We build radio-controlled toys for a large toy company that reopens our price every year. Its next indoor range needs a palm-sized camera quadcopter with propeller guards, for beginners.

1. Volume is 200,000 a year. The ex-works cost must not exceed 8 US dollars without transmitter and charging lead, and we have to offer 2 % less each year.
2. The craft sits nose forward in a window pack that leaves 140 x 140 mm and 45 mm of height. Ready to fly it weighs no more than 40 g.
3. It hovers for 4 minutes on a charge. When the low-battery warning comes, full throttle must still lift at least 1.2 times its weight.
4. It works with our 2.4 GHz hand transmitter and our USB charging lead. The lead charges one 3.7 V lithium polymer cell through a two-pole BT2.0 connector.
5. An empty battery must not end play: the craft is ready to fly again within a minute, without tools.
6. A nose camera records video to a microSD card, which the user changes with the fingers.
7. Beginners fly into walls and people at walking pace, 1.5 m/s. The guard must keep the blades off whatever it meets from the side, with at least 2.5 mm between blades and guard at rest.
8. If a propeller is blocked, all motors stop within half a second. The blocked-motor test of EN 62115 applies.
9. Beginners cut the throttle too early. The craft must take repeated flat falls from 100 mm onto a hard floor.
10. The pilot can tell nose from tail at 5 m, and sees the low-battery warning from where he stands.
11. Propellers, guard and motors can be replaced without soldering.

**Design reasoning**

**Thirty-two grams on four small propellers**

Everything hangs on the mass, so I start there. Typical component masses suggest 28 g. My own piece list is heavier: motors 6.7 g, cell 5.2 g, mouldings with propellers 15.6 g, and electronics, screws and the rest 4.5 g, together 32 g. I size the rotors for 32 g, or 8 g each in hover.

The pack sets the layout. Each propeller needs its own guarded circle. With motors at the corners of a 59 mm square, 48.5 mm propellers and a guard reaching 31.8 mm from each motor axis, the craft is 59 + 2 x 31.8 = 122.6 mm square. Turning the arms to point forward and sideways makes it 2 x (41.7 + 31.8) = 147 mm, which misses the pack and puts a motor in front of the camera. So the arms go on the diagonals.

Next is gearing. The same layout stretched to 140 mm takes 57 mm propellers, which cut the ideal hover power by 15 %. They would need reduction gears, which lose part of that again and add eight gears and four shafts with bearings. At 8 dollars I drive directly: a coreless 6 x 15 mm motor with the propeller pressed on its 0.8 mm shaft.

Hover takes about 0.48 mN m at 15,700 rpm, against 0.5 rated and 1.5 at stall. Full throttle is about 20,000 rpm, and torque grows with the square of speed: 0.48 x (20/15.7)² = 0.78 mN m. That is above the rating, so it is for bursts only. With 3.7 V at the board each rotor lifts about 13 g, so 52/32 = 1.6 times the weight. Losses in cell and leads bring this down to an estimated 1.35 at the 3.5 V warning. That is 43 g of lift; at the 40 g the brief allows it would be only 1.08 times the weight. The lift need therefore governs the mass.

The two rotors on one diagonal turn one way and the other two the opposite way, so their torques cancel. The bushes inside the can carry the rotor, and thrust pushes the can up against the pod's cap, so no fastener holds the motor against lift.

**A battery that leaves by the tail**

Four motors at 0.66 A and 0.06 A for the electronics make 2.7 A. Four minutes use 0.18 Ah, nine tenths of a 200 mAh cell. Charging takes far longer than a minute, so the cell must come out and a spare go in. Inside the canopy, the canopy would have to come off after every flight. I put the cell under the deck instead, in a tray open at the tail. A sprung tongue latches it, and it stands 6 mm out of the walls to be gripped. Its BT2.0 plug fits both craft and charging lead, so the craft needs no charging socket. All four motors stalled draw 7.6 A, within the cell's 8 A and the plug's 9 A.

The controller reads each motor's current. Full throttle is 1.0 A and stall 1.9 A, so I set the limit at 1.2 A with 3.7 V on the board, held for 0.3 s. Then all four motors stop.

**One frame from a simple mould**

The frame carries deck, arms and motor pods in one ABS moulding. Closed tubular arms would need long side cores. I leave the arms open underneath, so the frame draws in a straight pull, and the motor leads lie in the open channel. The arms are 5.8 mm wide near the body. Their flanks run on as 1 mm ribs across the deck to the opposite arm, and 1.5 mm fillets ease the roots, where a landing pulls hardest.

One translucent PP cover closes each arm. It shuts the motor in from below, carries the foot's peg and has a rib that shows through the arm's back, lit by a lamp. One moulding serves all four arms, 800,000 a year from one design. A soft TPE foot pushes onto each peg.

The propellers are PP, in two hands. The hub bore is 0.75 mm ±0.03, so it is 0.02 to 0.08 mm tight over 2.8 mm of shaft. That bore needs closer control than anything else on the moulding. Small pips under the clockwise blades and on their pods show which propeller belongs where.

**A guard of four open lobes**

A ring with a 29.8 mm outer radius round each motor would overlap its neighbour: 2 x 29.8 = 59.6 mm, on a 59 mm spacing. Slightly smaller rings would fit, but their inner sides would cross above the canopy and lock it in. So I join four lobes into one outline, open toward the body. It is PA6, because its mounts must spring over barbs on the pods. Eight struts pass under the propellers and rise to the band. Tabs at the strut ends stand 2 mm outside the band, so a flat wall pushes on the struts first.

**Electronics, leads and assembly**

The flight board sits at 19 mm, with the video recorder above it at 22 mm. The recorder's card socket faces a slot in the canopy, and the card stands out 2.6 mm. The camera sits in a cradle at the frame's nose, joined to the recorder by a flat cable. A quarter wave at 2.4 GHz is 31 mm, so the wire aerial has that length and runs across the nose, away from the motor leads. Each arm's motor and lamp share one four-pole plug. Slotted webs hold the motor leads clear of the light rib.

Motors and lamps go in from below, then covers and feet. Camera, board, motor plugs and recorder follow from above. The insulator and the tray close the underside; canopy, guard, propellers and cell come last. The craft takes ten screws, all of one size. To change the guard, the propellers are levered off first, since its struts pass under them. A motor takes longer: its plug goes up through the deck, so once cell and card are out, propeller, canopy, tray, insulator and arm cover come off, and the arm's lamp, which shares the plug, is prised from its cement.

**Check against the brief**

- Cost: not costed; quotes must show the 8 dollars and the yearly 2 % less, spare cell included. Direct drive, the straight-pull frame, one cover for four arms and one screw size serve it.
- Pack: met, 122.6 x 122.6 mm and 37.9 mm high over the guard's fins, within 140 x 140 x 45 mm.
- Mass: met by estimate, 32 g against 40 g.
- Hover for 4 minutes: to be tested. It takes 90 % of a new cell, and recording brings that to 94 %. If an aged cell falls short, cell and tray must grow.
- Lift at the warning: to be tested. I estimate 1.35, but warm windings take about a tenth, which leaves about 1.2 and no reserve. So the warning must come at 3.7 V in the unloaded cell, which is about 3.4 V at the board in hover: 1.45 x 0.9 = 1.3.
- Transmitter and charging lead: met for band, cell voltage and connector; the radio link is to be tested, once the buyer gives its protocol and the lead's charging current.
- Ready within a minute: to be timed; no tools are needed, but a charged spare cell is, which isn't in the piece list yet.
- Camera and card: met; the card stands 2.6 mm out for the fingers.
- Guard gap: met, 3.2 mm at the struts and 4.1 mm at the band, against 2.5 mm. The bump carries ½ x 0.032 x 1.5² = 0.036 J and is to be tested. The guard works sideways only; fingers can still reach the blades from above and below. This stays open: it must be judged by EN 71-1, and may need a grille.
- Blocked propeller: set to 0.3 s, but missed below about 62 % throttle, where a blocked motor draws under 0.62 x 3.7/1.9 = 1.2 A. The limit must fall with the throttle; the EN 62115 test is to be done.
- Flat fall from 100 mm: to be tested. It brings 0.032 x 9.81 x 0.1 = 0.031 J. I estimate that an arm root yields at 6 to 10 N on its foot. At 6 N a foot, feet and arms must give 2 x 0.031/24 = 2.6 mm. Whether they do has yet to be worked out; if not, the feet must be softer or the arm roots thicker. A fall from a table has over seven times the energy and may well bend an arm.
- Nose from tail: red propellers in front and white behind, with the arm lamps for the warning; to be tested at 5 m.
- Replacement without soldering: met for propellers and guard. A motor comes out only together with its lamp, so the two are one spare part; that change is to be tried.

design.py (build123d, millimetres) builds the pieces and their assembly, and ends with product, the parts list, where each made piece names the folder of its shop programs. Part 1 of 2:

FILE: design.py
"""Palm-sized camera quadcopter with a four-lobed propeller guard. The nose points to -x."""
import functools
import math

from build123d import *


WALL = 0.95  # the thinnest wall that fills in ABS
INSIDE_R = 0.25  # inside corners of the mouldings
UP = (Align.CENTER, Align.CENTER, Align.MIN)
DOWN = (Align.CENTER, Align.CENTER, Align.MAX)

# Rotors. Arm pieces are drawn along X from the craft's centre, and turned to these angles.
MOTOR_XY = 29.5
REACH = MOTOR_XY * math.sqrt(2)
ARM_ANGLES = (225, 135, 45, 315)
ROTOR_NAMES = ("front left", "front right", "rear right", "rear left")
ROTOR_HANDS = (-1, 1, -1, 1)  # seen from above: -1 clockwise, 1 anticlockwise
BLADE_ANGLES = (141, 46, 144, 53)

# Coreless motor 6 x 15
MOTOR_D, MOTOR_L = 6, 15
SHAFT_D, SHAFT_OUT = 0.8, 4.5
BUSH_D, BUSH_H = 2.2, 0.5

# Motor pod
POD_TOP, POD_BASE = 30, 6
POD_R_TOP, POD_R_BASE, POD_R_KEEL = 4.6, 5.05, 4.55
POD_STEP = 0.4  # the mould parts here, beyond the motor's axis
BORE_R_TOP, BORE_R_BASE = 3.4, 3.8
MOTOR_Z = POD_TOP - WALL
RIB_ANGLES = (65, 115, 245, 295)
RIB_ROWS = [(18.6, 3.8, 0.6), (20.6, 3.04, 0.7), (29.3, 2.95, 1.05)]  # height, radius, width: drafted ribs that press on the can
CAP_HOLE_D, CAP_R = 3.2, 3.35
WINDOW_W, WINDOW_Z = 5.6, 21.6  # the inner window's sill; behind the guard's yoke the outer window runs down to the ledge
LEDGE_Z, LEDGE_T, LEDGE_R = 20.6, 1.4, 5.7
EYE_OUT, EYE_IN, EYE_D = 6.9, 2, 4.2
EYE_R, EYE_ANGLE = math.hypot(EYE_OUT, EYE_IN), 45 + math.degrees(math.atan2(EYE_IN, EYE_OUT))
PIN_D, PIN_H = 1.6, 2.2
EYE_BORE, EYE_LIP_H, EYE_SEAT_W = (2.05, 1.7), 0.8, 0.4  # an oblong bore, so that the eye can slide outward over the barb
HOOK_CATCH, HOOK_PLAY, HOOK_W, HOOK_SLOPE = 0.3, 0.02, 0.8, 50  # a pod's two barbs face away from each other; the guard's yoke is their spring
HOOK_R, HOOK_Z = PIN_D / 2 + HOOK_PLAY + HOOK_CATCH, LEDGE_Z + EYE_LIP_H + HOOK_PLAY
HOOK_TIP_Z = HOOK_Z + HOOK_CATCH * math.tan(math.radians(HOOK_SLOPE))
HOOK_WAY_AT, HOOK_WAY_W = 0.7, 1  # the mould reaches the barb through a notch in the ledge
COLLAR_Z, COLLAR_R = 16.2, 5.1  # the step under the ledge
GUSSET_Z = 9.5

# Arm: station, half width, height of its back, height of the wire channel's roof
ARM_ROWS = [(13, 2.9, 17.6, 16.6), (16, 2.9, 17.6, 16.6), (19, 2.9, 17.6, 16.6), (22, 2.9, 17.4, 16.4), (25, 2.9, 16.7, 15.7),
            (28, 2.9, 15.6, 14.5), (31, 3, 14.5, 13.5), (34, 3.3, 14.1, 13.1), (37, 4, 16.2, 14), (40, 4.4, 20.5, 15)]
ROOT_END, ROOT_W, ROOT_H, ROOT_R = 22, 5.2, 1.2, 1.5  # fillets at the arms' roots
ARM_FULL = 0.8  # how square the arm's shoulders are
ARM_ROOT, SEAM_BEND, SEAM_SLOPE = 17.6, 8, 0.25
LIGHT_FROM, LIGHT_TO, LIGHT_W = 23.6, 29.8, 1.5
ROOF_END, PLUG_WAY_FROM, PLUG_WAY_W = 15, 3, 3.8  # inside the body the channel lies open, and the arm's plug comes up through it
COMBS, COMB_T = [(21.8, 14.2, 15.5), (31.1, 11.2, 12.6)], 1.2  # station, foot and slots' floor: two webs keep the motor's leads clear of the light rib
LANE_Y, LANE_W = 1.2, 0.55  # their slots grip a lead of 0.6
LAMP, LAMP_Z, LAMP_SUNK = (0.8, 1.25, 2), 14.3, 0.25  # an 0805 lamp on the inner web shines into the light rib
LAMP_AT = COMBS[0][0] + COMB_T / 2 - LAMP_SUNK + LAMP[0] / 2

# Arm cover and foot
COVER_H, CUP_Z, CUP_R = 2.3, 5.6, 4.8
COVER_WALL = 0.8
SPIGOT_BORE_R, SPIGOT_PLAY, SPIGOT_GAP = 2.65, 0.1, 4.2  # it centres the cover in the pod
SPIGOT_TOP = MOTOR_Z - MOTOR_L - 0.15  # and shuts the motor in, and backs it while its propeller is pressed on
COVER_SCREW_AT, COVER_SEAT_Z, COVER_PAD_D, COVER_PAD_T = 35.8, 9.25, 4.5, 1  # one sunk screw from below
HEAD_WELL_D, ARM_BOSS_D = 3, 2.8
EAR_AT, EAR_L, EAR_W, EAR_TOP = (-0.8, 5.72), 2.8, 1.4, 10.2
PEG_D, PEG_H, PEG_CORE_D, PEG_BARB, FOOT_TIGHT = 3.6, 3, 1.9, 0.09, 0.3
FOOT_D, FOOT_ROUND, FOOT_FLOOR = 6.8, 1.4, 1.5

# Centre of the frame
DECK_Z, TUB_TOP = 14, 19
DECK_TOP = DECK_Z + WALL
TUB_FRONT, TUB_REAR, TUB_SIDE = -19.7, 20.2, 12.6
TUB_OUTLINE = [(TUB_FRONT, 7), (-13, 12.05), (-5, TUB_SIDE), (4, TUB_SIDE), (13, 12.15), (TUB_REAR, 9.9)]
SPAR_T, SPAR_TOP = 1, 17.7  # both flanks of each arm run on across the deck to the opposite arm
DECK_WINDOWS = [[(-14.8, 6.3), (-11.6, 6.3), (-5.8, 0.5)], [(5.8, 0.5), (13.3, 8), (18.2, 8)]]
BOSS_D, PILOT_D = 2.9, 1.1
SCREW_HOLE_D, SCREW_PLAY_D = 1.6, 1.7  # in boards, and in mouldings
TRAY_SCREWS = [(-17.5, 0), (1.2, -11.4), (1.2, 11.4)]
TRAY_PEGS, TRAY_PEG_D = [(-16.8, -3.9), (-16.8, 3.9)], 1.6
BOARD_SCREWS = [(0, -7.5), (0, 7.5)]
BOARD_RESTS, REST_D = [(x, y) for x in (-8.5, 8.5) for y in (-5.05, 5.05)], 1  # on the spars, under the arms' sockets
RECORDER_SCREW, RECORDER_RESTS, RECORDER_POST_D, RECORDER_PEG_D = (-3.4, -10.8), [(-4.4, 10.9), (4.4, 10.9)], 2, 1.1
AERIAL_TIP, AERIAL_EYE_D, AERIAL_EYE_H = (-21.6, 7), 1, 2.4
CATCH_X, CATCH_W, CATCH_H, CATCH_PLAY, BARB_OUT = -1.8, 2.2, 2.1, 0.2, 1.2

# Tapping screw 1.4 x 4, the only size
SCREW_D, SCREW_L, SCREW_HEAD_D, SCREW_HEAD_H = 1.4, 4, 2.7, 1.15

# Canopy. Plan at three heights: nose face, cheek corner, widest point, tail corner, tail notch
CANOPY_PLANS = {8: [(-26.5, 3.9), (-23.4, 12.1), (0.5, 14.3), (26.2, 13), (22.5, 4.3)],
                19: [(-26.1, 3.7), (-23.1, 11.9), (0.5, 13.85), (25.8, 12.1), (22.2, 4.3)],
                30: [(-25.7, 3.5), (-22.8, 11.6), (0.5, 13), (24.6, 9.5), (21.8, 4.2)]}
ROOF_LINE = [(-28, 23.2), (-24, 25.2), (-20, 26.5), (-16, 27.5), (-12, 28.2), (-8, 28.6), (-4, 28.9), (0, 29),
             (4, 29), (8, 28.8), (12, 28.5), (16, 28), (20, 27.3), (24, 26.5), (28, 25.6)]
ROOF_HALF, ROOF_CROWN, CORNER_R, SHOULDER_R = 16, 1.3, 1.3, 0.9
SKIRT_Z, SKIRT_TAIL = 11, [(18, 11), (27, 14.8)]
CHIN_NOTCH = [(3.6, 11), (4.6, 16.2), (9.6, 11)]
PANEL_EDGE = [(-20.4, 2.2), (-15.3, 4.5), (-9.2, 5.7), (-2.5, 6.2), (4.6, 6.1), (12.3, 5.4), (23, 4)]
PANEL_REAR, PANEL_PLAY, REBATE_W = 21.85, 0.15, 0.9
LENS_Z, LENS_HOLE_D, LENS_MOUTH_D = 17.2, 4.4, 6
EYE_SLOT = [(4.3, 22.4), (6.2, 22.9), (9.8, 22.7), (9.4, 21.8), (6.4, 21.2)]
GROOVE_X, GROOVE_W, GROOVE_FLOOR = -19.6, 0.6, 11.75
TAIL_PORT_W, TAIL_PORT_Z = 17, 23.2  # switch and the cell's plug
CARD_SLOT, CARD_LEAD_IN = (11.6, 1.3), 0.4  # microSD card, 11 wide, which stands 2.6 out of it
STOP_RIBS_X = (-7.5, 7.5)
KEY_RIB_Y, KEY_RIB_T = -8.5, 1  # back to front, this rib lands on the frame's wider tail

# Guard
LOBE_R, WAIST, WAIST_R = 29.2, 44.4, 3.5
BAND_Z, BAND_H, BAND_T, BAND_T_TOP = 33.2, 2.5, 1.2, 1
FIN_L, FIN_L_TOP, FIN_H, FIN_T_TOP = 9, 6.8, 2.2, 0.8
FLANGE_L, FLANGE_L_TIP, FLANGE_OUT, FLANGE_T = 9.4, 7, 2.6, 1.1
STRUT_W, STRUT_H, STRUT_LEVEL, STRUT_BEND_R, STRUT_ANGLE = 1.6, 2, 13.8, 13, 55
YOKE_H, YOKE_R_IN, YOKE_R_OUT = 2.2, 5, 6
STRUT_Z = LEDGE_Z + YOKE_H / 2
FLARE_W, FLARE_L = 7, 4.6
STRUT_PAD_AT, STRUT_PAD_D, BAND_PAD_D = 16.5, 1.5, 2.2

# Propeller, drawn about the middle of its blades
PROP_D, PROP_PITCH, BLADE_Z, ROOT_ANGLE = 48.5, 28, 34.6, 21
BLADE_ROWS = [(1, 1.5), (4, 2.35), (7, 3.05), (10, 3.7), (13, 4.2), (16, 4.55), (18.5, 4.6), (20.5, 4.45), (22, 3.95), (23.1, 3.2), (23.85, 2.1), (PROP_D / 2, 0.9)]  # radius, half chord
BLADE_T, BLADE_TIP_T = 0.85, 0.7  # thick enough to fill out to the tip
BLADE_EDGE_T, BLADE_CAMBER = 0.25, 0.045  # the trailing edge's land, and camber as a share of the chord
AEROFOIL = [(0, 0, 0), (0, 0, 1.1), (0.1, 0.6, 1.15), (0.5, 2, 0.8), (0.95, 0.2, 1.35)]  # control points from the round nose: shares of chord, camber and thickness
HUB_D, HUB_TOP, HUB_BASE, HUB_NOSE_D = 4.7, 37.5, 30.5, 2.4
HUB_NOSE_Z = MOTOR_Z + BUSH_H + 0.3
HUB_BORE_D, HUB_BORE_BAND = SHAFT_D - 0.05, 0.03
HUB_LEAD_IN, DIMPLE_D, DIMPLE_H = 0.9, 1.1, 1.5
PIP_D, PIP_H, BLADE_PIP_AT, POD_PIP_AT = 1.2, 0.3, 6, 3.2  # pips under the clockwise blades and on their pods tell the hands apart

# Cell and its tray
CELL, CELL_BOARD_L = (27, 17, 6), 3  # the 601727 pouch, and its protection board behind it
CELL_END = CELL[0] / 2 + CELL_BOARD_L
TRAY_Z, TRAY_FRONT, TRAY_W, TRAY_R, TRAY_WALL, TRAY_DRAFT = 6.2, -15.3, 20, 1.6, 1.05, 1
TAPE, INSULATOR, SHEET_CORNER = (4, 13, 1), (25, 17.4, 0.125), 1
CELL_Z = TRAY_Z + WALL
TAB_W, TAB_T, TAB_OUT = 4.2, 1.2, 1.6
VENT, VENTS_X, VENTS_Y, POST_VENT, POST_VENT_Y = (13.5, 2.8), -6.2, (-6, -2, 2, 6), (3.6, 5), 8.6  # the cell's heat leaves here
TONGUE_ROOT, TONGUE_W, TONGUE_GAP, LIP_H, LIP_L = 2, 6, 1.4, 1.2, 2.6  # the floor's tongue latches the cell; 1.2 N at its lip frees it, at 0.8 % strain
BULGE_X, BULGE_L, BULGE_Y = 7, 6.8, 12.7  # hollow posts stiffen the tray's open mouth
TRAY_REAR = BULGE_X + BULGE_L / 2

# Flight board and what stands on it
BOARD_Z, BOARD_T = TUB_TOP, 0.8
BOARD_TOP = BOARD_Z + BOARD_T
BOARD_OUTLINE, BOARD_CORNER = [(-19.2, 6), (-7.1, 6), (-7.1, 9.3), (7.1, 9.3), (7.1, 6), (13.8, 6), (13.8, 8.3), (21, 8.3)], 1  # the arms' leads rise in its bays
MOTOR_SOCKET_X, MOTOR_SOCKET_Y, MOTOR_PITCH = 10.3, 2.85, 1.2
MOTOR_SOCKET, MOTOR_SOCKET_OFF, MOTOR_PLUG = (6.6, 4.5, 1.4), 0.27, (5.4, 3.9, 1.2)  # Pico-EZmate, 4 poles
CELL_SOCKET_AT, CELL_PITCH, CELL_PIN_D, CELL_PIN_HOLE = (15.3, 4.3), 2, 1, 1.2  # BT2.0, under the board's tail
CELL_SOCKET, CELL_SOCKET_OFF, CELL_PLUG_NOSE, CELL_PLUG_L = (5.2, 6, 3.4), 0.8, 3.6, 5.5
RECORDER_SOCKET_AT, RECORDER_SOCKET, RECORDER_PITCH, RECORDER_PLUG_TOP = (18.6, 4.5), (4.6, 2, 1.75), 0.8, 2.5  # SUR, 3 poles
PLUG_TIGHT = 0.04  # a plug grips in its socket
SWITCH_AT, SWITCH_PIN_HOLE = (17.9, -3.7), 0.9
AERIAL_AT, AERIAL_D, AERIAL_HOLE, AERIAL_Z = (-17.4, -4.6), 0.6, 0.8, 23
AERIAL_RUN = [(AERIAL_TIP[0], -7.8), AERIAL_TIP]  # a quarter wave at 2.4 GHz, across the nose, 6 and more from the motors' leads

# Slide switch
SLIDE_SWITCH_L = 8.5  # body length along the travel
SLIDE_SWITCH_W = 3.7  # body width
SLIDE_SWITCH_H = 3.5  # body height, along the lever
SLIDE_SWITCH_TURN = 90  # 0: lever up from the board, 90: lever level with the board
SLIDE_SWITCH_MID = 1.85  # height of the body's middle above the board
SLIDE_SWITCH_LEVER = 4  # how far the lever stands out
SLIDE_SWITCH_LEVER_X = 2  # lever size along the travel
SLIDE_SWITCH_LEVER_Y = 1.5  # lever size across
SLIDE_SWITCH_TRAVEL = 2  # travel from one position to the next
SLIDE_SWITCH_WAYS = 2  # positions
SLIDE_SWITCH_PINS = [[-2.5, 0], [0, 0], [2.5, 0]]  # pins' places on the board, x and y
SLIDE_SWITCH_PEGS = []  # x of the frame's solder legs, if it has them
SLIDE_SWITCH_PIN = 0.6  # pin width

# Camera and recorder
CAMERA_W, CAMERA_BASE_L, BARREL_D, BARREL_L = 6, 2.6, 5, 2.5
CRADLE_L, FLAT_CABLE_Y = 2.9, -3
RECORDER, RECORDER_Z = (13, 24.3, 0.8), 22
CARD_SOCKET, CARD_ROOM = (11.95, 11.4, 1.42), (11.1, 11, 0.9)  # Molex 104031, push-pull; its mouth lies at the canopy's wall
CARD_Z = RECORDER_Z + RECORDER[2] + CARD_SOCKET[2] / 2


def mirrored(half):
    """A closed outline from its half on the +y side."""
    return [(x, -y) for x, y in half] + list(half[::-1])


def between(a, b, share):
    return a + (b - a) * share


def along(line, x):
    """The height of a broken line at x."""
    a, b = next(((a, b) for a, b in zip(line, line[1:]) if x <= b[0]), line[-2:])
    return between(a[1], b[1], (x - a[0]) / (b[0] - a[0]))


# ---------------------------------------------------------------- arms and pods

def seam_z(u):
    """Height of the seam between arm and cover: level at the root, then falling."""
    run = max(u - ARM_ROOT, 0)
    return DECK_Z - SEAM_SLOPE * (run * run / (2 * SEAM_BEND) if run < SEAM_BEND else run - SEAM_BEND / 2)


def under_seam(lift=0.0, half=9.0, start=5.0, end=REACH + 12):
    """All that lies under an arm's seam."""
    knee = ARM_ROOT + SEAM_BEND
    with BuildPart() as under:
        with BuildSketch(Plane.XZ):
            with BuildLine():
                Bezier((ARM_ROOT, DECK_Z + lift), (ARM_ROOT + SEAM_BEND / 2, DECK_Z + lift), (knee, seam_z(knee) + lift))
                Polyline((knee, seam_z(knee) + lift), (end, seam_z(end) + lift), (end, -20), (start, -20), (start, DECK_Z + lift), (ARM_ROOT, DECK_Z + lift))
            make_face()
        extrude(amount=half, both=True)
    return under.part


def arch(u, half, base, top):
    """An arm's section: leaning flanks and a round back."""
    flank = (half - 0.04 * (top - base), between(base, top, ARM_FULL))
    with BuildSketch(Plane.YZ.offset(u)) as section:
        with BuildLine():
            Bezier((half, base), flank, (ARM_FULL * half, top), (0, top))
            Bezier((0, top), (-ARM_FULL * half, top), (-flank[0], flank[1]), (-half, base))
            Line((-half, base), (half, base))
        make_face()
    return section.sketch


@functools.cache
def arm_body(grow=0.0):
    with BuildPart() as body:
        loft([arch(u, half + grow, seam_z(u) - 1, top + grow) for u, half, top, _ in ARM_ROWS])
    return body.part


@functools.cache
def arm_channel(grow=0.0):
    with BuildPart() as channel:
        loft([arch(u, min(half - WALL - 0.02, 2.7) + grow, seam_z(u) - 1.2, roof + grow) for u, half, _, roof in ARM_ROWS])
        split(bisect_by=Plane.YZ.offset(ROOF_END - 0.6))
    return channel.part


def bore_r(z):
    return between(BORE_R_BASE, BORE_R_TOP, (z - POD_BASE) / (MOTOR_Z - POD_BASE))


def pod_bore():
    with BuildPart() as bore:
        with Locations((REACH, 0, POD_BASE)):
            Cone(BORE_R_BASE, BORE_R_TOP, MOTOR_Z - POD_BASE, align=UP, rotation=(0, 0, 90))
    return bore.part


def light_slot(play):
    with BuildSketch(Plane.XY.offset(DECK_Z - 4)) as slot:
        with Locations(((LIGHT_FROM + LIGHT_TO) / 2, 0)):
            SlotOverall(LIGHT_TO - LIGHT_FROM + 2 * play, LIGHT_W + 2 * play)
    return slot.sketch


def rib_section(place, z, inner, outer, width):
    with BuildSketch(Plane.XY.offset(z)) as section:
        with Locations(place * Pos((inner + outer) / 2, 0)):
            Rectangle(outer - inner, width)
    return section.sketch


HOOK_PLACES = [Rot(0, 0, side * EYE_ANGLE) * Pos(EYE_R, 0) * Rot(0, 0, side * (90 - EYE_ANGLE)) * Pos((EYE_BORE[0] - PIN_D) / 2 - HOOK_PLAY, 0) for side in (-1, 1)]


def hook():
    """A barb along X from its pin's axis: a ramp leads the eye on, and a steeper one lets it off."""
    with BuildPart() as barb:
        with BuildSketch(Plane.YZ):
            top, root = LEDGE_Z + PIN_H - 0.05, HOOK_Z - (HOOK_R - HOOK_CATCH - HOOK_WAY_AT) * math.tan(math.radians(HOOK_SLOPE))
            Polygon((0, root), (HOOK_WAY_AT, root), (HOOK_R, HOOK_TIP_Z), (HOOK_R, HOOK_TIP_Z + 0.15), (HOOK_WAY_AT, top), (0, top), align=None)
        revolve(axis=Axis.Z)
        with Locations((0.2, 0, LEDGE_Z)):
            Box(2, HOOK_W, PIN_H, align=(Align.MIN, Align.CENTER, Align.MIN), mode=Mode.INTERSECT)
    return barb.part


def hook_ways(top, grow=0.0):
    with BuildPart() as ways:
        with Locations(*[place * Pos(HOOK_WAY_AT - grow, 0, top) for place in HOOK_PLACES]):
            Box(EYE_D / 2, HOOK_WAY_W + 2 * grow, top - LEDGE_Z + LEDGE_T + 0.1, align=(Align.MIN, Align.CENTER, Align.MAX))
    return ways.part


@functools.cache
def pod():
    """A motor's pod about its own axis, with the ledge, pins and gussets for the guard."""
    under_ledge = LEDGE_Z - LEDGE_T
    r_ledge = between(POD_R_BASE, POD_R_TOP, (under_ledge - POD_BASE) / (POD_TOP - POD_BASE))
    with BuildPart() as shell:
        with Locations((0, 0, POD_BASE)):
            Cone(POD_R_BASE, POD_R_TOP, POD_TOP - POD_BASE, align=UP)
        fillet(shell.edges().group_by(Axis.Z)[-1], 0.7)
        # under the ledge the outer half draws downward
        with Locations((POD_STEP, 0, POD_BASE)):
            Box(8, 16, under_ledge - POD_BASE, align=(Align.MIN, Align.CENTER, Align.MIN), mode=Mode.SUBTRACT)
        with BuildPart():
            with Locations((0, 0, POD_BASE)):
                Cone(POD_R_KEEL, r_ledge, under_ledge - POD_BASE, align=UP, rotation=(0, 0, 180))
            split(bisect_by=Plane.YZ.offset(POD_STEP))
        with BuildSketch(Plane.XY.offset(under_ledge)):
            with BuildLine():
                CenterArc((0, 0), LEDGE_R, -EYE_ANGLE, 2 * EYE_ANGLE)
                Polyline(Vector(LEDGE_R, 0).rotate(Axis.Z, EYE_ANGLE), (2, 0), Vector(LEDGE_R, 0).rotate(Axis.Z, -EYE_ANGLE))
            make_face()
            for side in (-1, 1):
                with Locations(Rot(0, 0, side * EYE_ANGLE)):
                    with Locations((EYE_R - 1.5, 0)):
                        Rectangle(3, EYE_D - 0.8)
                    with Locations((EYE_R, 0)):
                        Circle(EYE_D / 2 - 0.1)
        extrude(amount=LEDGE_T)
        with BuildPart():
            with Locations((0, 0, COLLAR_Z)):
                Cone(COLLAR_R - 0.1, COLLAR_R, under_ledge - COLLAR_Z, 2 * EYE_ANGLE, align=(None, None, Align.MIN), rotation=(0, 0, -EYE_ANGLE))
        for side in (-1, 1):
            turn = Rot(0, 0, side * EYE_ANGLE)
            loft([rib_section(turn, GUSSET_Z, 4.2, 4.6, 0.95), rib_section(turn, under_ledge, 4.2, EYE_R + 0.6, 1.25)])
        with Locations(*[place * Pos(0, 0, LEDGE_Z) for place in HOOK_PLACES]):
            Cylinder(PIN_D / 2, PIN_H - 0.3, align=UP)
            with Locations((0, 0, PIN_H - 0.3)):
                Cone(PIN_D / 2, PIN_D / 2 - 0.25, 0.3, align=UP)
        add(hook_ways(HOOK_Z), mode=Mode.SUBTRACT)
        with Locations(*HOOK_PLACES):
            add(hook())
    return shell.part


def pod_windows():
    """They cool the can; the guard's yoke bows into the outer one while its eyes pass the barbs."""
    with BuildPart() as windows:
        with BuildSketch(Plane.XY.offset(LEDGE_Z)):
            with Locations((REACH, 0)):
                Rectangle(13, WINDOW_W)
        extrude(amount=POD_TOP - LEDGE_Z + 1, taper=-1)
        with Locations((REACH, 0, LEDGE_Z)):
            Cylinder(CAP_R, POD_TOP, align=UP, mode=Mode.SUBTRACT, rotation=(0, 0, 90))
            Box(8, 8, WINDOW_Z - LEDGE_Z, align=(Align.MAX, Align.CENTER, Align.MIN), mode=Mode.SUBTRACT)
    return windows.part


@functools.cache
def arm():
    """One arm of the frame with its pod."""
    with BuildPart() as limb:
        add(arm_body())
        split(bisect_by=Plane.YZ.offset(ROOF_END - 0.5))
        with Locations((REACH, 0)):
            add(pod())
        add(under_seam(), mode=Mode.SUBTRACT)
        add(arm_channel(), mode=Mode.SUBTRACT)
        add(pod_bore(), mode=Mode.SUBTRACT)
        add(pod_windows(), mode=Mode.SUBTRACT)
        for angle in RIB_ANGLES:
            place = Pos(REACH, 0) * Rot(0, 0, angle)
            loft([rib_section(place, z, r, 4.1, width) for z, r, width in RIB_ROWS], ruled=True)
        with Locations((REACH, 0, POD_TOP)):
            Hole(CAP_HOLE_D / 2, WALL + 0.5)
        extrude(light_slot(0.08), amount=10, mode=Mode.SUBTRACT)
    return limb.part


def comb(u, foot, floor):
    """A web across the channel, with a flared slot for each of the motor's leads."""
    with BuildPart() as web:
        loft([rib_section(Pos(u, 0), z, -t / 2, t / 2, width) for z, t, width in ((foot, COMB_T - 0.1, 3.9), (floor + 2, COMB_T + 0.1, 4.5))])
        with BuildSketch(Plane.YZ.offset(u)):
            half = LANE_W / 2
            with Locations((-LANE_Y, 0), (LANE_Y, 0)):
                Polygon((-half - 0.3, foot - 0.1), (half + 0.3, foot - 0.1), (half + 0.03, foot + 0.4), (half, floor), (-half, floor), (-half - 0.03, foot + 0.4), align=None)
        extrude(amount=COMB_T, both=True, mode=Mode.SUBTRACT)
    return web.part


def channel_fittings():
    """What hangs from the channel's roof: the boss for the cover's screw, with the leads on either side, the combs, and the lamp's seat."""
    with BuildPart() as fittings:
        with Locations((COVER_SCREW_AT, 0, COVER_SEAT_Z + COVER_PAD_T)):
            Cone(ARM_BOSS_D / 2, ARM_BOSS_D / 2 + 0.13, 5, align=UP)
        for row in COMBS:
            add(comb(*row))
        with Locations((LAMP_AT, 0, LAMP_Z)):
            Box(LAMP[0], LAMP[1] + 0.1, LAMP[2], mode=Mode.SUBTRACT)
        add(arm_channel(0.3), mode=Mode.INTERSECT)
    return fittings.part


def tub_outline(inset=0.0):
    with BuildSketch(Plane.XY.offset(DECK_Z)) as outline:
        Polygon(*mirrored(TUB_OUTLINE), align=None)
        if inset:
            offset(amount=-inset, kind=Kind.INTERSECTION)
    return outline.sketch


def tub_room(floor, inset=0.0):
    with BuildPart() as room:
        extrude(tub_outline(WALL + 0.12 + inset), amount=TUB_TOP - DECK_Z + 2, taper=-0.8)
        split(bisect_by=Plane.XY.offset(floor))
        fillet(room.edges().group_by(Axis.Z)[0], INSIDE_R)
    return room.part


def root_fillets():
    """Fillets between the arms' flanks and the body's wall, where a landing pulls hardest."""
    with BuildPart() as roots:
        with BuildSketch(Plane.XY.offset(DECK_Z)) as plan:
            add(tub_outline(0.15))
            with PolarLocations(ROOT_END / 2, 4, 45):
                Rectangle(ROOT_END, ROOT_W)
            fillet(plan.vertices().filter_by(lambda v: abs(abs(v.X) - abs(v.Y)) < ROOT_W and abs(v.X) + abs(v.Y) < 1.4 * ROOT_END), ROOT_R)
        extrude(amount=ROOT_H, taper=3)
    return roots.part


def plug_ways(grow=0.0):
    with BuildPart() as ways:
        with BuildSketch(Plane.XY.offset(DECK_Z - 1)):
            with PolarLocations((PLUG_WAY_FROM + ROOF_END) / 2, 4, 45):
                RectangleRounded(ROOF_END - PLUG_WAY_FROM - 0.2 + 2 * grow, PLUG_WAY_W - 0.2 + 2 * grow, 0.4 + grow)
        extrude(amount=SPAR_TOP - DECK_Z + 1.1, taper=-0.6)
    return ways.part


def spars():
    """The arms' flanks inside the body: two pairs of ribs that cross at its middle."""
    with BuildPart() as ribs:
        for turn in (Rot(0, 0, a) for a in ARM_ANGLES[:2]):
            for place in (turn * Pos(0, side * (PLUG_WAY_W + SPAR_T) / 2) for side in (-1, 1)):
                loft([rib_section(place, z, -REACH / 2, REACH / 2, t) for z, t in ((DECK_Z + WALL / 2, SPAR_T + 0.05), (SPAR_TOP, SPAR_T - 0.05))])
        extrude(tub_outline(WALL / 2), amount=TUB_TOP - DECK_Z, mode=Mode.INTERSECT)
    return ribs.part


def post(d, top):
    """A drafted post on the deck."""
    with BuildPart() as boss:
        with Locations((0, 0, DECK_TOP - 0.1)):
            Cone(d / 2, d / 2 - 0.015 * (top - DECK_TOP), top - DECK_TOP + 0.1, align=UP)
    return boss.part


def make_frame():
    cradle_z = LENS_Z - CAMERA_W / 2
    with BuildPart() as frame:
        extrude(tub_outline(), amount=TUB_TOP - DECK_Z, taper=0.8)
        add(root_fillets())
        add(tub_room(DECK_TOP), mode=Mode.SUBTRACT)
        add(spars())
        with PolarLocations(0, 4, 45):
            add(arm())
            add(arm_channel(), mode=Mode.SUBTRACT)
        add(plug_ways(), mode=Mode.SUBTRACT)
        with BuildSketch(Plane.XY.offset(DECK_Z - 1)) as windows:
            for half in DECK_WINDOWS:
                Polygon(*mirrored(half), align=None)
            Rectangle(PLUG_WAY_W - 0.2, PLUG_WAY_W - 0.2, rotation=45)
            fillet(windows.vertices(), 0.8)
            with Locations(*TRAY_PEGS):
                Circle(TRAY_PEG_D / 2)
        extrude(amount=WALL + 1.2, mode=Mode.SUBTRACT)
        with BuildSketch(Plane.XY.offset(BOARD_Z - CELL_SOCKET[2] - 0.05)):  # the cell's socket lies in a notch of the rear wall
            with Locations((TUB_REAR, CELL_SOCKET_AT[1])):
                Rectangle(4, CELL_SOCKET[1] + 0.2)
        extrude(amount=4, taper=-3, mode=Mode.SUBTRACT)
        fittings = channel_fittings()
        with PolarLocations(0, 4, 45):
            add(fittings)
        with Locations((0, 0, COVER_SEAT_Z + COVER_PAD_T)):
            with PolarLocations(COVER_SCREW_AT, 4, 45):
                Cone(PILOT_D / 2 + 0.04, PILOT_D / 2 - 0.03, SCREW_L - COVER_PAD_T + 0.5, align=UP, mode=Mode.SUBTRACT)
        with Locations(*[Rot(0, 0, a) * Pos(REACH, POD_PIP_AT, POD_TOP) for a, hand in zip(ARM_ANGLES, ROTOR_HANDS) if hand < 0]):
            Cone(PIP_D / 2, PIP_D / 2 - 0.15, PIP_H, align=UP)
        # posts for tray, board and recorder; the screws from above end in blind holes, away from the cell
        for places, d, top in ((TRAY_SCREWS[:1], BOSS_D, SPAR_TOP), (TRAY_SCREWS[1:] + BOARD_SCREWS, BOSS_D, TUB_TOP),
                               ([RECORDER_SCREW], BOSS_D, RECORDER_Z), (RECORDER_RESTS, RECORDER_POST_D, RECORDER_Z)):
            with Locations(*places):
                add(post(d, top))
        with Locations(*[(x, y, SPAR_TOP) for x, y in BOARD_RESTS]):
            Cone(REST_D / 2, REST_D / 2 - 0.03, BOARD_Z - SPAR_TOP, align=UP)
        with Locations(*[(x, y, RECORDER_Z) for x, y in RECORDER_RESTS]):
            Cone(RECORDER_PEG_D / 2, RECORDER_PEG_D / 2 - 0.1, RECORDER[2] - 0.1, align=UP)
        with Locations(*[(x, y, DECK_Z) for x, y in TRAY_SCREWS]):
            Cone(PILOT_D / 2 - 0.03, PILOT_D / 2 + 0.04, TUB_TOP - DECK_Z, align=UP, mode=Mode.SUBTRACT)
        with Locations(*[(x, y, BOARD_Z) for x, y in BOARD_SCREWS], (*RECORDER_SCREW, RECORDER_Z)):
            Cone(PILOT_D / 2 - 0.03, PILOT_D / 2 + 0.04, SCREW_L, align=DOWN, mode=Mode.SUBTRACT)
        # the eye for the aerial's tip
        with BuildSketch(Plane.XY.offset(DECK_Z)):
            SlotCenterPoint(((AERIAL_TIP[0] + TUB_FRONT - 0.6) / 2, AERIAL_TIP[1] - 0.3), AERIAL_TIP, BOSS_D)
        extrude(amount=AERIAL_EYE_H, taper=1.5)
        with Locations((*AERIAL_TIP, DECK_Z + AERIAL_EYE_H)):
            CounterSinkHole(AERIAL_EYE_D / 2, AERIAL_EYE_D / 2 + 0.35, AERIAL_EYE_H, 60)
        # barbs for the canopy
        with BuildSketch(Plane.YZ.offset(CATCH_X)):
            barb = [(TUB_SIDE - 0.5, DECK_Z), (TUB_SIDE + BARB_OUT, DECK_Z), (TUB_SIDE + BARB_OUT, DECK_Z + 0.5), (TUB_SIDE - 0.5, DECK_Z + CATCH_H + 0.6)]
            Polygon(*barb, align=None)
            mirror(about=Plane.YZ)
        extrude(amount=CATCH_W / 2 - CATCH_PLAY, both=True)
        # the camera's cradle
        with BuildSketch(Plane.YZ.offset(TUB_FRONT + 0.4)):
            inside, outside = CAMERA_W / 2 + 0.12, CAMERA_W / 2 + WALL + 0.25
            Polygon((-outside, cradle_z - WALL), (outside, cradle_z - WALL), (outside - 0.08, TUB_TOP), (inside + 0.07, TUB_TOP), (inside, cradle_z),
                    (-inside, cradle_z), (-inside - 0.07, TUB_TOP), (-outside + 0.08, TUB_TOP), align=None)
        extrude(amount=-CRADLE_L - 0.4)
        with BuildSketch(Plane.XZ):
            nose = TUB_FRONT - CRADLE_L
            Polygon((nose - 0.1, cradle_z - WALL), (nose, cradle_z - WALL), (nose + 1.2, TUB_TOP), (nose - 0.1, TUB_TOP), align=None)
        extrude(amount=CAMERA_W, both=True, mode=Mode.SUBTRACT)
    return frame.part


def trough(u, half, depth, corner):
    """The cover's section: upright flanks with draft, and a flat underside."""
    top, low = seam_z(u) + 0.6, seam_z(u) - depth
    with BuildSketch(Plane.YZ.offset(u)) as section:
        Polygon((-half + 0.08, low), (half - 0.08, low), (half, top), (-half, top), align=None)
        fillet(section.vertices().group_by(Axis.Y)[0], corner)
    return section.sketch


@functools.cache
def cover_channel(grow=0.0):
    with BuildPart() as channel:
        loft([trough(u, min(half - COVER_WALL, 2.2) + grow, COVER_H - COVER_WALL - 0.04 + grow, 0.3) for u, half, *_ in ARM_ROWS])
    return channel.part


def make_arm_cover():
    """Translucent cover under an arm: it shuts the wire channel and the pod, and the arm's lamp shines into its rib."""
    with BuildPart() as cover:
        loft([trough(u, min(half + 0.06, 4.1), COVER_H, 0.7) for u, half, *_ in ARM_ROWS])
        split(bisect_by=Plane.YZ.offset(ARM_ROOT))
        with BuildPart() as cup:
            with Locations((REACH, 0, CUP_Z)):
                Cone(CUP_R - 0.15, CUP_R + 0.05, 5.5, align=UP)
            fillet(cup.edges().group_by(Axis.Z)[0], 0.8)
        with BuildSketch(Plane.XY.offset(CUP_Z + 1.5)):
            with Locations((REACH + EAR_AT[0], EAR_AT[1] - 1)):
                Rectangle(EAR_L - 0.1, 2)
        extrude(amount=5)
        add(under_seam(), mode=Mode.INTERSECT)
        with BuildPart() as ear:  # an ear to lift the cover by
            with BuildSketch(Plane.XY.offset(CUP_Z + 0.8)):
                with Locations((REACH + EAR_AT[0], EAR_AT[1])):
                    SlotOverall(EAR_L, EAR_W)
            extrude(amount=EAR_TOP - CUP_Z - 0.8)
            fillet(ear.edges().group_by(Axis.Z)[0] + ear.edges().group_by(Axis.Z)[-1], 0.6)
        with BuildPart() as spigot:
            with Locations((REACH, 0, CUP_Z + 0.5)):
                Cone(bore_r(CUP_Z + 0.5) - SPIGOT_PLAY, bore_r(SPIGOT_TOP) - SPIGOT_PLAY, SPIGOT_TOP - CUP_Z - 0.5, align=UP)
            chamfer(spigot.edges().group_by(Axis.Z)[-1], 0.3)
        add(cover_channel(), mode=Mode.SUBTRACT)
        with BuildPart():  # pad for the screw
            with Locations((COVER_SCREW_AT, 0, COVER_SEAT_Z + COVER_PAD_T)):
                Cone(COVER_PAD_D / 2 + 0.08, COVER_PAD_D / 2, 3, align=DOWN)
            add(under_seam(-COVER_H + 0.4), mode=Mode.SUBTRACT)
        with Locations((COVER_SCREW_AT, 0, COVER_SEAT_Z + COVER_PAD_T)):
            Hole(SCREW_PLAY_D / 2, COVER_PAD_T)
        with Locations((COVER_SCREW_AT, 0, COVER_SEAT_Z)):
            Cone(HEAD_WELL_D / 2 + 0.1, HEAD_WELL_D / 2, COVER_SEAT_Z - CUP_Z + 0.2, align=DOWN, mode=Mode.SUBTRACT)
        with Locations((REACH, 0, CUP_Z + COVER_WALL)):
            Cone(SPIGOT_BORE_R - 0.15, SPIGOT_BORE_R, SPIGOT_TOP - CUP_Z, align=UP, mode=Mode.SUBTRACT)
        with BuildSketch(Plane.XY.offset(seam_z(REACH - BORE_R_BASE) - 0.3)):  # the leads leave between the spigot's two halves
            with Locations((REACH + 0.5, 0)):
                Rectangle(2 * BORE_R_BASE + 0.8, SPIGOT_GAP)
        extrude(amount=5, taper=-1, mode=Mode.SUBTRACT)
        with BuildPart() as rib:  # the light rib shows in the arm's back; its rounded edge finds the slot
            extrude(light_slot(0), amount=9, taper=0.6)
            add(arm_body(0.1), mode=Mode.INTERSECT)
            fillet(rib.edges().filter_by(lambda edge: edge.bounding_box().min.Z > DECK_Z), 0.3)
        with BuildPart():
            extrude(light_slot(0), amount=4, taper=0.6)
            add(under_seam(-COVER_H + 0.5), mode=Mode.SUBTRACT)
        with Locations((REACH, 0, CUP_Z)):  # peg for the foot
            Cylinder(PEG_D / 2, PEG_H - 0.5, align=DOWN)
            with Locations((0, 0, 0.5 - PEG_H)):
                Cone(PEG_D / 2 - 0.3, PEG_D / 2 + PEG_BARB, 0.5, align=DOWN)
                Cone(PEG_D / 2 + PEG_BARB, PEG_D / 2, 0.2, align=UP)
            with Locations((0, 0, COVER_WALL)):
                Cone(PEG_CORE_D / 2 - 0.08, PEG_CORE_D / 2, PEG_H, align=DOWN, mode=Mode.SUBTRACT)
    return cover.part


def make_foot():
    with BuildPart() as foot:
        Cone(FOOT_D / 2 - 0.1, FOOT_D / 2 + 0.1, CUP_Z, align=UP)
        fillet(foot.edges().group_by(Axis.Z)[0], FOOT_ROUND)
        with Locations((0, 0, CUP_Z)):
            CounterSinkHole((PEG_D - FOOT_TIGHT) / 2, PEG_D / 2 + 0.3, CUP_Z - FOOT_FLOOR, 90)
    return foot.part


# ---------------------------------------------------------------- canopy

def canopy_plan(z, inset):
    nose, cheek, waist, tail, notch = CANOPY_PLANS[z]
    left = lambda p: (p[0], -p[1])
    with BuildSketch(Plane.XY.offset(z)) as plan:
        with BuildLine():
            Polyline(cheek, nose, left(nose), left(cheek))
            ThreePointArc(left(cheek), left(waist), left(tail))
            Polyline(left(tail), left(notch), notch, tail)
            ThreePointArc(tail, waist, cheek)
        make_face()
        fillet(plan.vertices(), CORNER_R)
        if inset:
            offset(amount=-inset)
    return plan.sketch


def roof_section(x, z):
    with BuildSketch(Plane.YZ.offset(x)) as section:
        with BuildLine():
            ThreePointArc((-ROOF_HALF, z - ROOF_CROWN), (0, z), (ROOF_HALF, z - ROOF_CROWN))
            Polyline((ROOF_HALF, z - ROOF_CROWN), (ROOF_HALF, 0), (-ROOF_HALF, 0), (-ROOF_HALF, z - ROOF_CROWN))
        make_face()
    return section.sketch


@functools.cache
def under_roof(depth=0.0):
    """All that lies deeper than this under the canopy's top."""
    slope = lambda x: (along(ROOF_LINE, x + 1) - along(ROOF_LINE, x - 1)) / 2
    with BuildPart() as under:
        loft([roof_section(x, z - depth * math.hypot(1, slope(x))) for x, z in ROOF_LINE])
    return under.part


@functools.cache
def canopy_body(inset=0.0):
    with BuildPart() as body:
        loft([canopy_plan(z, inset) for z in CANOPY_PLANS])
        add(under_roof(inset + 0.01), mode=Mode.INTERSECT)
        fillet(body.faces().sort_by(Axis.Z)[-1].edges(), INSIDE_R if inset else SHOULDER_R)
    return body.part


@functools.cache
def panel_prism(grow=0.0, rear=PANEL_EDGE[-1][0] + 1):
    edge = [(PANEL_EDGE[0][0] - grow, PANEL_EDGE[0][1] + 0.6 * grow)] + [(x, y + grow) for x, y in PANEL_EDGE[1:]]
    with BuildPart() as prism:
        with BuildSketch(Plane.XY.offset(20)):
            with BuildLine():
                Spline(*edge)
                Spline(*[(x, -y) for x, y in edge])
                for x, y in (edge[0], edge[-1]):
                    Line((x, y), (x, -y))
            make_face()
        extrude(amount=12)
        if rear < edge[-1][0]:
            split(bisect_by=Plane.YZ.offset(rear), keep=Keep.BOTTOM)
    return prism.part


@functools.cache
def skirt_cut():
    """All that lies under the canopy's lower edge, with the notches for the arms, the chin and the tail."""
    with BuildPart() as cut:
        with BuildSketch(Plane.XZ):
            Polygon((-30, 0), (SKIRT_TAIL[-1][0], 0), *SKIRT_TAIL[::-1], (-30, SKIRT_Z), align=None)
        extrude(amount=18, both=True)
        with BuildSketch(Plane.YZ.offset(-28)):
            Polygon((CHIN_NOTCH[0][0], 9), (CHIN_NOTCH[-1][0], 9), *CHIN_NOTCH[::-1], align=None)
            mirror(about=Plane.YZ)
        extrude(amount=6)
        with BuildSketch(Plane.YZ.offset(TUB_REAR)) as port:
            Polygon((-TAIL_PORT_W / 2 - 0.3, 9), (TAIL_PORT_W / 2 + 0.3, 9), (TAIL_PORT_W / 2, TAIL_PORT_Z), (-TAIL_PORT_W / 2, TAIL_PORT_Z), align=None)
            fillet(port.vertices().group_by(Axis.Y)[-1], 1.2)
        extrude(amount=6.5)
        with BuildPart(mode=Mode.PRIVATE) as notch:
            loft([arch(u, half + 0.65, 9, top + 0.35) for u, half, top, _ in ARM_ROWS[:5]])
        with PolarLocations(0, 4, 45):
            add(notch.part)
    return cut.part


def side_windows(side):
    """The catch window, and on the right the card's slot: each side's are made by one slide."""
    with BuildPart() as windows:
        with BuildSketch(Plane.XZ.offset(-side * (TUB_SIDE - 1.2))):
            with Locations((CATCH_X, DECK_Z - CATCH_PLAY + CATCH_H / 2)):
                RectangleRounded(CATCH_W, CATCH_H, 0.1)
        extrude(amount=-side * 4)
        if side > 0:
            for y, grow in ((-1.2, 0), (0.5, 0), (1, CARD_LEAD_IN), (2.8, CARD_LEAD_IN + 0.1)):
                with BuildSketch(Plane.XZ.offset(-TUB_SIDE - y)):
                    with Locations((0, CARD_Z)):
                        RectangleRounded(CARD_SLOT[0] + 2 * grow, CARD_SLOT[1] + 2 * grow, 0.3 + grow)
            loft(ruled=True)
    return windows.part


def nose_windows():
    """The lens opening and the two eye slots."""
    face = CANOPY_PLANS[19][0][0]
    with BuildPart() as windows:
        with BuildSketch(Plane.XY.offset(LENS_Z)):
            Polygon((-28, 0), (-28, LENS_MOUTH_D / 2), (face - 0.2, LENS_MOUTH_D / 2), (face + 0.4, LENS_HOLE_D / 2), (face + 2, LENS_HOLE_D / 2), (face + 2, 0), align=None)
        revolve(axis=Axis((0, 0, LENS_Z), (1, 0, 0)))
        with BuildSketch(Plane.YZ.offset(-28)):
            Polygon(*EYE_SLOT[::-1], align=None)
            mirror(about=Plane.YZ)
        extrude(amount=6)
    return windows.part


def make_canopy():
    with BuildPart() as canopy:
        add(canopy_body())
        with BuildPart(mode=Mode.SUBTRACT):
            add(canopy_body(WALL + 0.02))
            with BuildPart(mode=Mode.SUBTRACT):  # the rebate's floor
                add(panel_prism(WALL))
                add(under_roof(2 * WALL + 0.03), mode=Mode.SUBTRACT)
            for side in (-1, 1):  # ribs that stand on the frame, and one behind each groove
                with BuildSketch(Plane.XY.offset(TUB_TOP)):
                    with Locations(*[(x, side * (TUB_SIDE + 0.45)) for x in STOP_RIBS_X]):
                        Rectangle(0.7, 2)
                extrude(amount=11, taper=-0.6, mode=Mode.SUBTRACT)
                with BuildSketch(Plane.XY.offset(SKIRT_Z - 1)):
                    with Locations((GROOVE_X, side * (GROOVE_FLOOR + 0.1))):
                        Rectangle(GROOVE_W + 1.2, 2)
                extrude(amount=19, taper=-1, mode=Mode.SUBTRACT)
            with BuildSketch(Plane.XY.offset(DECK_Z - 1)):  # the key rib
                with Locations((GROOVE_X, KEY_RIB_Y)):
                    Rectangle(KEY_RIB_T, 3, align=(Align.CENTER, Align.MAX))
            extrude(amount=15, taper=-0.6, mode=Mode.SUBTRACT)
        with BuildPart(mode=Mode.SUBTRACT):  # rebate and opening for the panel
            add(panel_prism(PANEL_PLAY))
            add(under_roof(WALL + 0.01), mode=Mode.SUBTRACT)
        add(panel_prism(-REBATE_W, PANEL_REAR - 2), mode=Mode.SUBTRACT)
        for side in (-1, 1):
            with BuildSketch(Plane.XY.offset(SKIRT_Z - 1)):
                with Locations((GROOVE_X, side * (GROOVE_FLOOR + 1.15))):
                    Rectangle(GROOVE_W - 0.2, 2)
            extrude(amount=18, taper=-0.8, mode=Mode.SUBTRACT)
        add(skirt_cut(), mode=Mode.SUBTRACT)
        for windows in (side_windows(-1), side_windows(1), nose_windows()):
            add(windows, mode=Mode.SUBTRACT)
    return canopy.part


def make_centre_panel():
    with BuildPart() as panel:
        add(panel_prism(0, PANEL_REAR))
        add(under_roof(-0.05), mode=Mode.INTERSECT)
        add(under_roof(WALL), mode=Mode.SUBTRACT)
    return panel.part


# ---------------------------------------------------------------- guard

def guard_outline(z, grow):
    with BuildSketch(Plane.XY.offset(z)) as outline:
        Rectangle(2 * (WAIST + grow), 2 * (WAIST + grow))
        with PolarLocations(REACH, 4, 45 + 180):
            Circle(LOBE_R + grow)
        fillet(outline.vertices().filter_by(lambda v: min(abs(v.X), abs(v.Y)) < 8), WAIST_R - grow)
    return outline.sketch


def strut_points():
    """A strut's centre line, out from the motor's axis and up: start, knee, middle and end of the bend, tip."""
    on_bend = lambda a: (STRUT_LEVEL + STRUT_BEND_R * math.sin(math.radians(a)), STRUT_Z + STRUT_BEND_R * (1 - math.cos(math.radians(a))))
    end, tip_z = on_bend(STRUT_ANGLE), BAND_Z + 1.3
    return [(EYE_OUT + 1.1, STRUT_Z), on_bend(0), on_bend(STRUT_ANGLE / 2), end, (end[0] + (tip_z - end[1]) / math.tan(math.radians(STRUT_ANGLE)), tip_z)]


@functools.cache
def strut():
    """A strut along X from a motor's axis, with the tab at its end."""
    start, knee, middle, end, tip = strut_points()
    side = Plane.XZ.offset(EYE_IN)
    with BuildPart() as spoke:
        with BuildLine(side) as path:
            Line(start, knee)
            ThreePointArc(knee, middle, end)
            Line(end, tip)
        with BuildSketch(Plane.YZ.offset(start[0])):
            with Locations((-EYE_IN, STRUT_Z)):
                RectangleRounded(STRUT_W, STRUT_H, 0.75)
        sweep(path=path.line)
        rise = Vector(math.cos(math.radians(STRUT_ANGLE)), 0, math.sin(math.radians(STRUT_ANGLE)))
        with BuildSketch(Plane((tip[0], -EYE_IN, tip[1]), x_dir=(0, 1, 0), z_dir=Vector(0, 1, 0).cross(rise))):
            with BuildLine():
                Polyline((-FLARE_W / 2, -1.3), (-FLARE_W / 2, -0.5), (FLARE_W / 2, -0.5), (FLARE_W / 2, -1.3))
                RadiusArc((FLARE_W / 2, -1.3), (0.5, -1.3 - FLARE_L), -4.5)
                Line((0.5, -1.3 - FLARE_L), (-0.5, -1.3 - FLARE_L))
                RadiusArc((-0.5, -1.3 - FLARE_L), (-FLARE_W / 2, -1.3), -4.5)
            make_face()
        extrude(amount=0.5, both=True)
        with Locations((STRUT_PAD_AT, -EYE_IN, STRUT_Z + 0.3)):  # ejector pad
            Cylinder(STRUT_PAD_D / 2, 1.4, align=UP)
        with BuildSketch(Plane.XY.offset(BAND_Z)):  # level flange
            with Locations((0, -EYE_IN)):
                Polygon((LOBE_R - 0.4, -FLANGE_L / 2), (LOBE_R + FLANGE_OUT, -FLANGE_L_TIP / 2), (LOBE_R + FLANGE_OUT, FLANGE_L_TIP / 2), (LOBE_R - 0.4, FLANGE_L / 2), align=None)
        extrude(amount=FLANGE_T)
        with BuildPart():  # upright fin
            with BuildSketch(Plane.YZ.offset(LOBE_R - 2)) as fin:
                with Locations((-EYE_IN, BAND_Z + BAND_H)):
                    Polygon((-FIN_L / 2, 0), (FIN_L / 2, 0), (FIN_L_TOP / 2, FIN_H), (-FIN_L_TOP / 2, FIN_H), align=None)
                fillet(fin.vertices().group_by(Axis.Y)[-1], 0.6)
            extrude(amount=4)
            with Locations(Pos(0, 0, BAND_Z + BAND_H) * Rot(0, 0, 180)):
                Cone(LOBE_R + BAND_T_TOP / 2 - 0.01, LOBE_R + FIN_T_TOP / 2, FIN_H + 0.1, align=UP, mode=Mode.INTERSECT)
                Cone(LOBE_R - BAND_T_TOP / 2 + 0.01, LOBE_R - FIN_T_TOP / 2, FIN_H + 0.1, align=UP, mode=Mode.SUBTRACT)
    return spoke.part


def eye_bore():
    """Lead-in, lip, the barb's seat and the mouth of an eye; it is long across the arm, the way the yoke springs."""
    seat = EYE_LIP_H + EYE_SEAT_W * math.tan(math.radians(HOOK_SLOPE))
    with BuildPart() as bore:
        for z, grow in ((0, 0.15), (0.3, 0), (EYE_LIP_H, 0), (seat, EYE_SEAT_W), (YOKE_H, EYE_SEAT_W + 0.02)):
            with BuildSketch(Plane.XY.offset(z)):
                SlotOverall(EYE_BORE[0] + 2 * grow, EYE_BORE[1] + 2 * grow)
        loft(ruled=True)
    return bore.part

def lobe_fittings():
    """What stands in one lobe, about its motor's axis: two struts, and the yoke with its eyes.
    The yoke is a bow spring: 5 N open it by the 0.33 that one barb asks, at 1.6 % strain (3.2 % for both at once), and it closes under the barbs."""
    eyes = [(EYE_OUT, -EYE_IN), (-EYE_IN, EYE_OUT)]
    with BuildPart() as lobe:
        add(strut())
        mirror(about=Plane((0, 0, 0), z_dir=(1, -1, 0)))
        with BuildSketch(Plane.XY.offset(LEDGE_Z)):
            with BuildLine():
                CenterArc((0, 0), YOKE_R_OUT, 45 - EYE_ANGLE, 2 * EYE_ANGLE)
                Polyline(*[Vector(r, 0).rotate(Axis.Z, 45 + a) for r, a in ((YOKE_R_OUT, EYE_ANGLE), (0, 0), (YOKE_R_OUT, -EYE_ANGLE))])
            make_face()
            with Locations(*eyes):
                Circle(EYE_D / 2)
            Circle(YOKE_R_IN, mode=Mode.SUBTRACT)
        extrude(amount=YOKE_H)
        with Locations(*[Pos(x, y, LEDGE_Z) * Rot(0, 0, -45) for x, y in eyes]):
            add(eye_bore(), mode=Mode.SUBTRACT)
        with Locations(Rot(0, 0, 45) * Pos(LOBE_R + 0.3, 0, BAND_Z)):  # ejector pad
            Cylinder(BAND_PAD_D / 2, BAND_H + 0.1, align=UP)
    return lobe.part


def make_guard():
    with BuildPart() as guard:
        loft([guard_outline(BAND_Z, BAND_T / 2), guard_outline(BAND_Z + BAND_H, BAND_T_TOP / 2)])
        loft([guard_outline(BAND_Z, -BAND_T / 2), guard_outline(BAND_Z + BAND_H, -BAND_T_TOP / 2)], mode=Mode.SUBTRACT)
        fittings = lobe_fittings()
        with Locations(*[Rot(0, 0, a - 45) * Pos(MOTOR_XY, MOTOR_XY) for a in ARM_ANGLES]):
            add(fittings)
    return guard.part


# ---------------------------------------------------------------- propellers

def blade_slope(r, hand):
    return hand * min(PROP_PITCH / (2 * math.pi * r), math.tan(math.radians(ROOT_ANGLE)))


def blade_section(r, half, hand):
    """An aerofoil: a round nose, which is the high edge, and a thin trailing edge."""
    thick = BLADE_T if r < PROP_D / 2 else BLADE_TIP_T
    points = [(hand * half * (1 - 2 * chord), 2 * half * BLADE_CAMBER * camber, thick * share) for chord, camber, share in AEROFOIL] + [(-hand * half, 0, BLADE_EDGE_T)]
    top, under = ([(y, blade_slope(r, hand) * y + camber + way * t / 2) for y, camber, t in points] for way in (1, -1))
    with BuildSketch(Plane.YZ.offset(r)) as section:
        with BuildLine():
            Bezier(*top)
            Line(top[-1], under[-1])
            Bezier(*under[::-1])
        make_face()
    return section.sketch


def propeller(hand):
    with BuildPart(mode=Mode.PRIVATE) as blade:
        loft([blade_section(*row, hand) for row in BLADE_ROWS])
        if hand < 0:
            with Locations((BLADE_PIP_AT, 0, 2 * along(BLADE_ROWS, BLADE_PIP_AT) * BLADE_CAMBER)):
                Cone(PIP_D / 2 - 0.15, PIP_D / 2, BLADE_T / 2 + PIP_H, align=DOWN)
    top, base, nose = HUB_TOP - BLADE_Z, HUB_BASE - BLADE_Z, HUB_NOSE_Z - BLADE_Z
    floor = MOTOR_Z + SHAFT_OUT - BLADE_Z
    with BuildPart() as prop:
        with BuildSketch(Plane.YZ) as hub:
            Polygon((0, floor), (HUB_BORE_D / 2, floor), (HUB_BORE_D / 2, nose + HUB_LEAD_IN), (HUB_BORE_D / 2 + 0.25, nose), (HUB_NOSE_D / 2, nose), (HUB_NOSE_D / 2, base),
                    (HUB_D / 2 - 0.2, base), (HUB_D / 2, 0), (HUB_D / 2 - 0.12, top), (DIMPLE_D / 2, top), (DIMPLE_D / 2 - 0.05, top - DIMPLE_H), (0, top - DIMPLE_H), align=None)
            fillet(hub.vertices().filter_by(lambda v: v.X > HUB_D / 2 - 0.3 and abs(v.Y) > 1), 0.75)
        revolve(axis=Axis.Z)
        with PolarLocations(0, 2):
            add(blade.part)
    return prop.part


def make_propeller_cw():
    return propeller(-1)


def make_propeller_ccw():
    return propeller(1)


# ---------------------------------------------------------------- cell tray, sheets and board

def tray_outline(inset=0.0):
    with BuildSketch(Plane.XY.offset(DECK_Z)) as outline:
        with Locations(((TRAY_FRONT + BULGE_X) / 2, 0)):
            RectangleRounded(BULGE_X - TRAY_FRONT - 2 * inset, TRAY_W - 2 * inset, TRAY_R - inset)
        with Locations((BULGE_X, 0)):
            RectangleRounded(BULGE_L - 2 * inset, 2 * (BULGE_Y - inset), TRAY_R - inset)
    return outline.sketch


def tray_mouth(grow=0.0):
    """The way in for the cell, flared at the tail."""
    half = TRAY_W / 2 - TRAY_WALL + grow
    with BuildPart() as mouth:
        with BuildSketch(Plane.XY.offset(DECK_Z)):
            Polygon(*mirrored([(BULGE_X, half), (TRAY_REAR - 0.6, half), (TRAY_REAR + 0.4 + grow, half + 0.7)]), align=None)
        extrude(amount=CELL_Z - DECK_Z, taper=TRAY_DRAFT)
    return mouth.part


def make_cell_tray():
    """Open at the tail: the cell slides in until the lip rises behind it, and stands 6 out of the walls to be gripped."""
    with BuildPart() as tray:
        extrude(tray_outline(), amount=TRAY_Z - DECK_Z, taper=TRAY_DRAFT)
        fillet(tray.faces().sort_by(Axis.Z)[0].edges(), 0.8)
        with BuildSketch(Plane.XY.offset(DECK_Z)):
            with Locations((TRAY_SCREWS[0][0], 0)):  # this tab ends short of the camera's cradle
                RectangleRounded(2 * TAB_OUT, TAB_W, 1)
            with Locations((TRAY_PEGS[0][0] + 0.5, 0)):
                RectangleRounded(4, 2 * TRAY_PEGS[-1][1] + 3, 1)
            with Locations((TRAY_SCREWS[-1][0] + 0.5, 0)):
                RectangleRounded(TAB_W + 1, 2 * (TRAY_SCREWS[-1][1] + TAB_OUT), 1)
        extrude(amount=-TAB_T)
        with Locations(*[(x, y, DECK_Z) for x, y in TRAY_PEGS]):
            Cone(TRAY_PEG_D / 2 - 0.1, TRAY_PEG_D / 2 - 0.25, WALL, align=UP)
        with BuildPart(mode=Mode.SUBTRACT) as room:
            extrude(tray_outline(TRAY_WALL), amount=CELL_Z - DECK_Z, taper=TRAY_DRAFT)
            fillet(room.faces().sort_by(Axis.Z)[0].edges(), INSIDE_R)
        add(tray_mouth(), mode=Mode.SUBTRACT)
        with Locations(*[(x, y, DECK_Z) for x, y in TRAY_SCREWS]):
            Hole(SCREW_PLAY_D / 2, TAB_T)
        with BuildSketch(Plane.XY.offset(TRAY_Z)):
            with Locations(*[(VENTS_X, y) for y in VENTS_Y]):
                SlotOverall(*VENT)
            with Locations((BULGE_X, -POST_VENT_Y), (BULGE_X, POST_VENT_Y)):
                RectangleRounded(*POST_VENT, 1)
            with Locations(((TONGUE_ROOT + CELL_END) / 2, 0)):
                with GridLocations(0, TONGUE_W + TONGUE_GAP, 1, 2):
                    SlotOverall(CELL_END - TONGUE_ROOT, TONGUE_GAP)
        extrude(amount=WALL, mode=Mode.SUBTRACT)
        with BuildSketch(Plane.XZ):
            Polygon((BULGE_X, TRAY_Z), (CELL_END + LIP_L, TRAY_Z), (CELL_END + LIP_L, CELL_Z - 0.2), (CELL_END + 0.6, CELL_Z + LIP_H), (CELL_END + 0.1, CELL_Z + LIP_H),
                    (CELL_END, CELL_Z), (BULGE_X, CELL_Z), align=None)
        extrude(amount=TONGUE_W / 2, both=True)
    return tray.part


def sheet_piece(size):
    with BuildPart() as piece:
        with BuildSketch():
            RectangleRounded(*size[:2], SHEET_CORNER)
        extrude(amount=size[2])
    return piece.part


def make_insulator():
    return sheet_piece(INSULATOR)


def make_cell_tape():
    return sheet_piece(TAPE)


MOTOR_SOCKETS = [(math.copysign(MOTOR_SOCKET_X, math.cos(math.radians(a))), math.copysign(MOTOR_SOCKET_Y, math.sin(math.radians(a)))) for a in ARM_ANGLES]
CELL_PINS = [(CELL_SOCKET_AT[0], CELL_SOCKET_AT[1] + k * CELL_PITCH / 2) for k in (-1, 1)]
SWITCH_PINS = [(SWITCH_AT[0], SWITCH_AT[1] + pin) for pin, _ in SLIDE_SWITCH_PINS]


def board_outline():
    with BuildSketch() as outline:
        Polygon(*mirrored(BOARD_OUTLINE), align=None)
        fillet(outline.vertices(), BOARD_CORNER)
    return outline.sketch


def make_flight_board():
    holes = [(SCREW_HOLE_D, BOARD_SCREWS), (AERIAL_HOLE, [AERIAL_AT]), (CELL_PIN_HOLE, CELL_PINS), (SWITCH_PIN_HOLE, SWITCH_PINS)]
    with BuildPart() as board:
        with BuildSketch():
            add(board_outline())
            for d, places in holes:
                with Locations(*places):
                    Circle(d / 2, mode=Mode.SUBTRACT)
        extrude(amount=BOARD_T)
    return board.part


# ---------------------------------------------------------------- bought parts

def make_motor_can():
    with BuildPart() as can:
        Cylinder(MOTOR_D / 2, MOTOR_L, align=DOWN)
        fillet(can.edges().group_by(Axis.Z)[-1], 0.4)
        Cylinder(BUSH_D / 2, BUSH_H, align=UP)
        with Locations((0, 0, -MOTOR_L)):
            Cylinder(MOTOR_D / 2 - 0.5, 0.8, mode=Mode.SUBTRACT)  # the brush cap lies inside the rim
        with Locations((0, 0, BUSH_H)):
            Hole(SHAFT_D / 2 + 0.03, MOTOR_L - 1.5)
    return can.part


def make_motor_shaft():
    with BuildPart() as shaft:
        with Locations((0, 0, SHAFT_OUT)):
            Cylinder(SHAFT_D / 2, SHAFT_OUT + MOTOR_L - 3, align=DOWN)
        chamfer(shaft.edges().group_by(Axis.Z)[-1], 0.1)
    return shaft.part
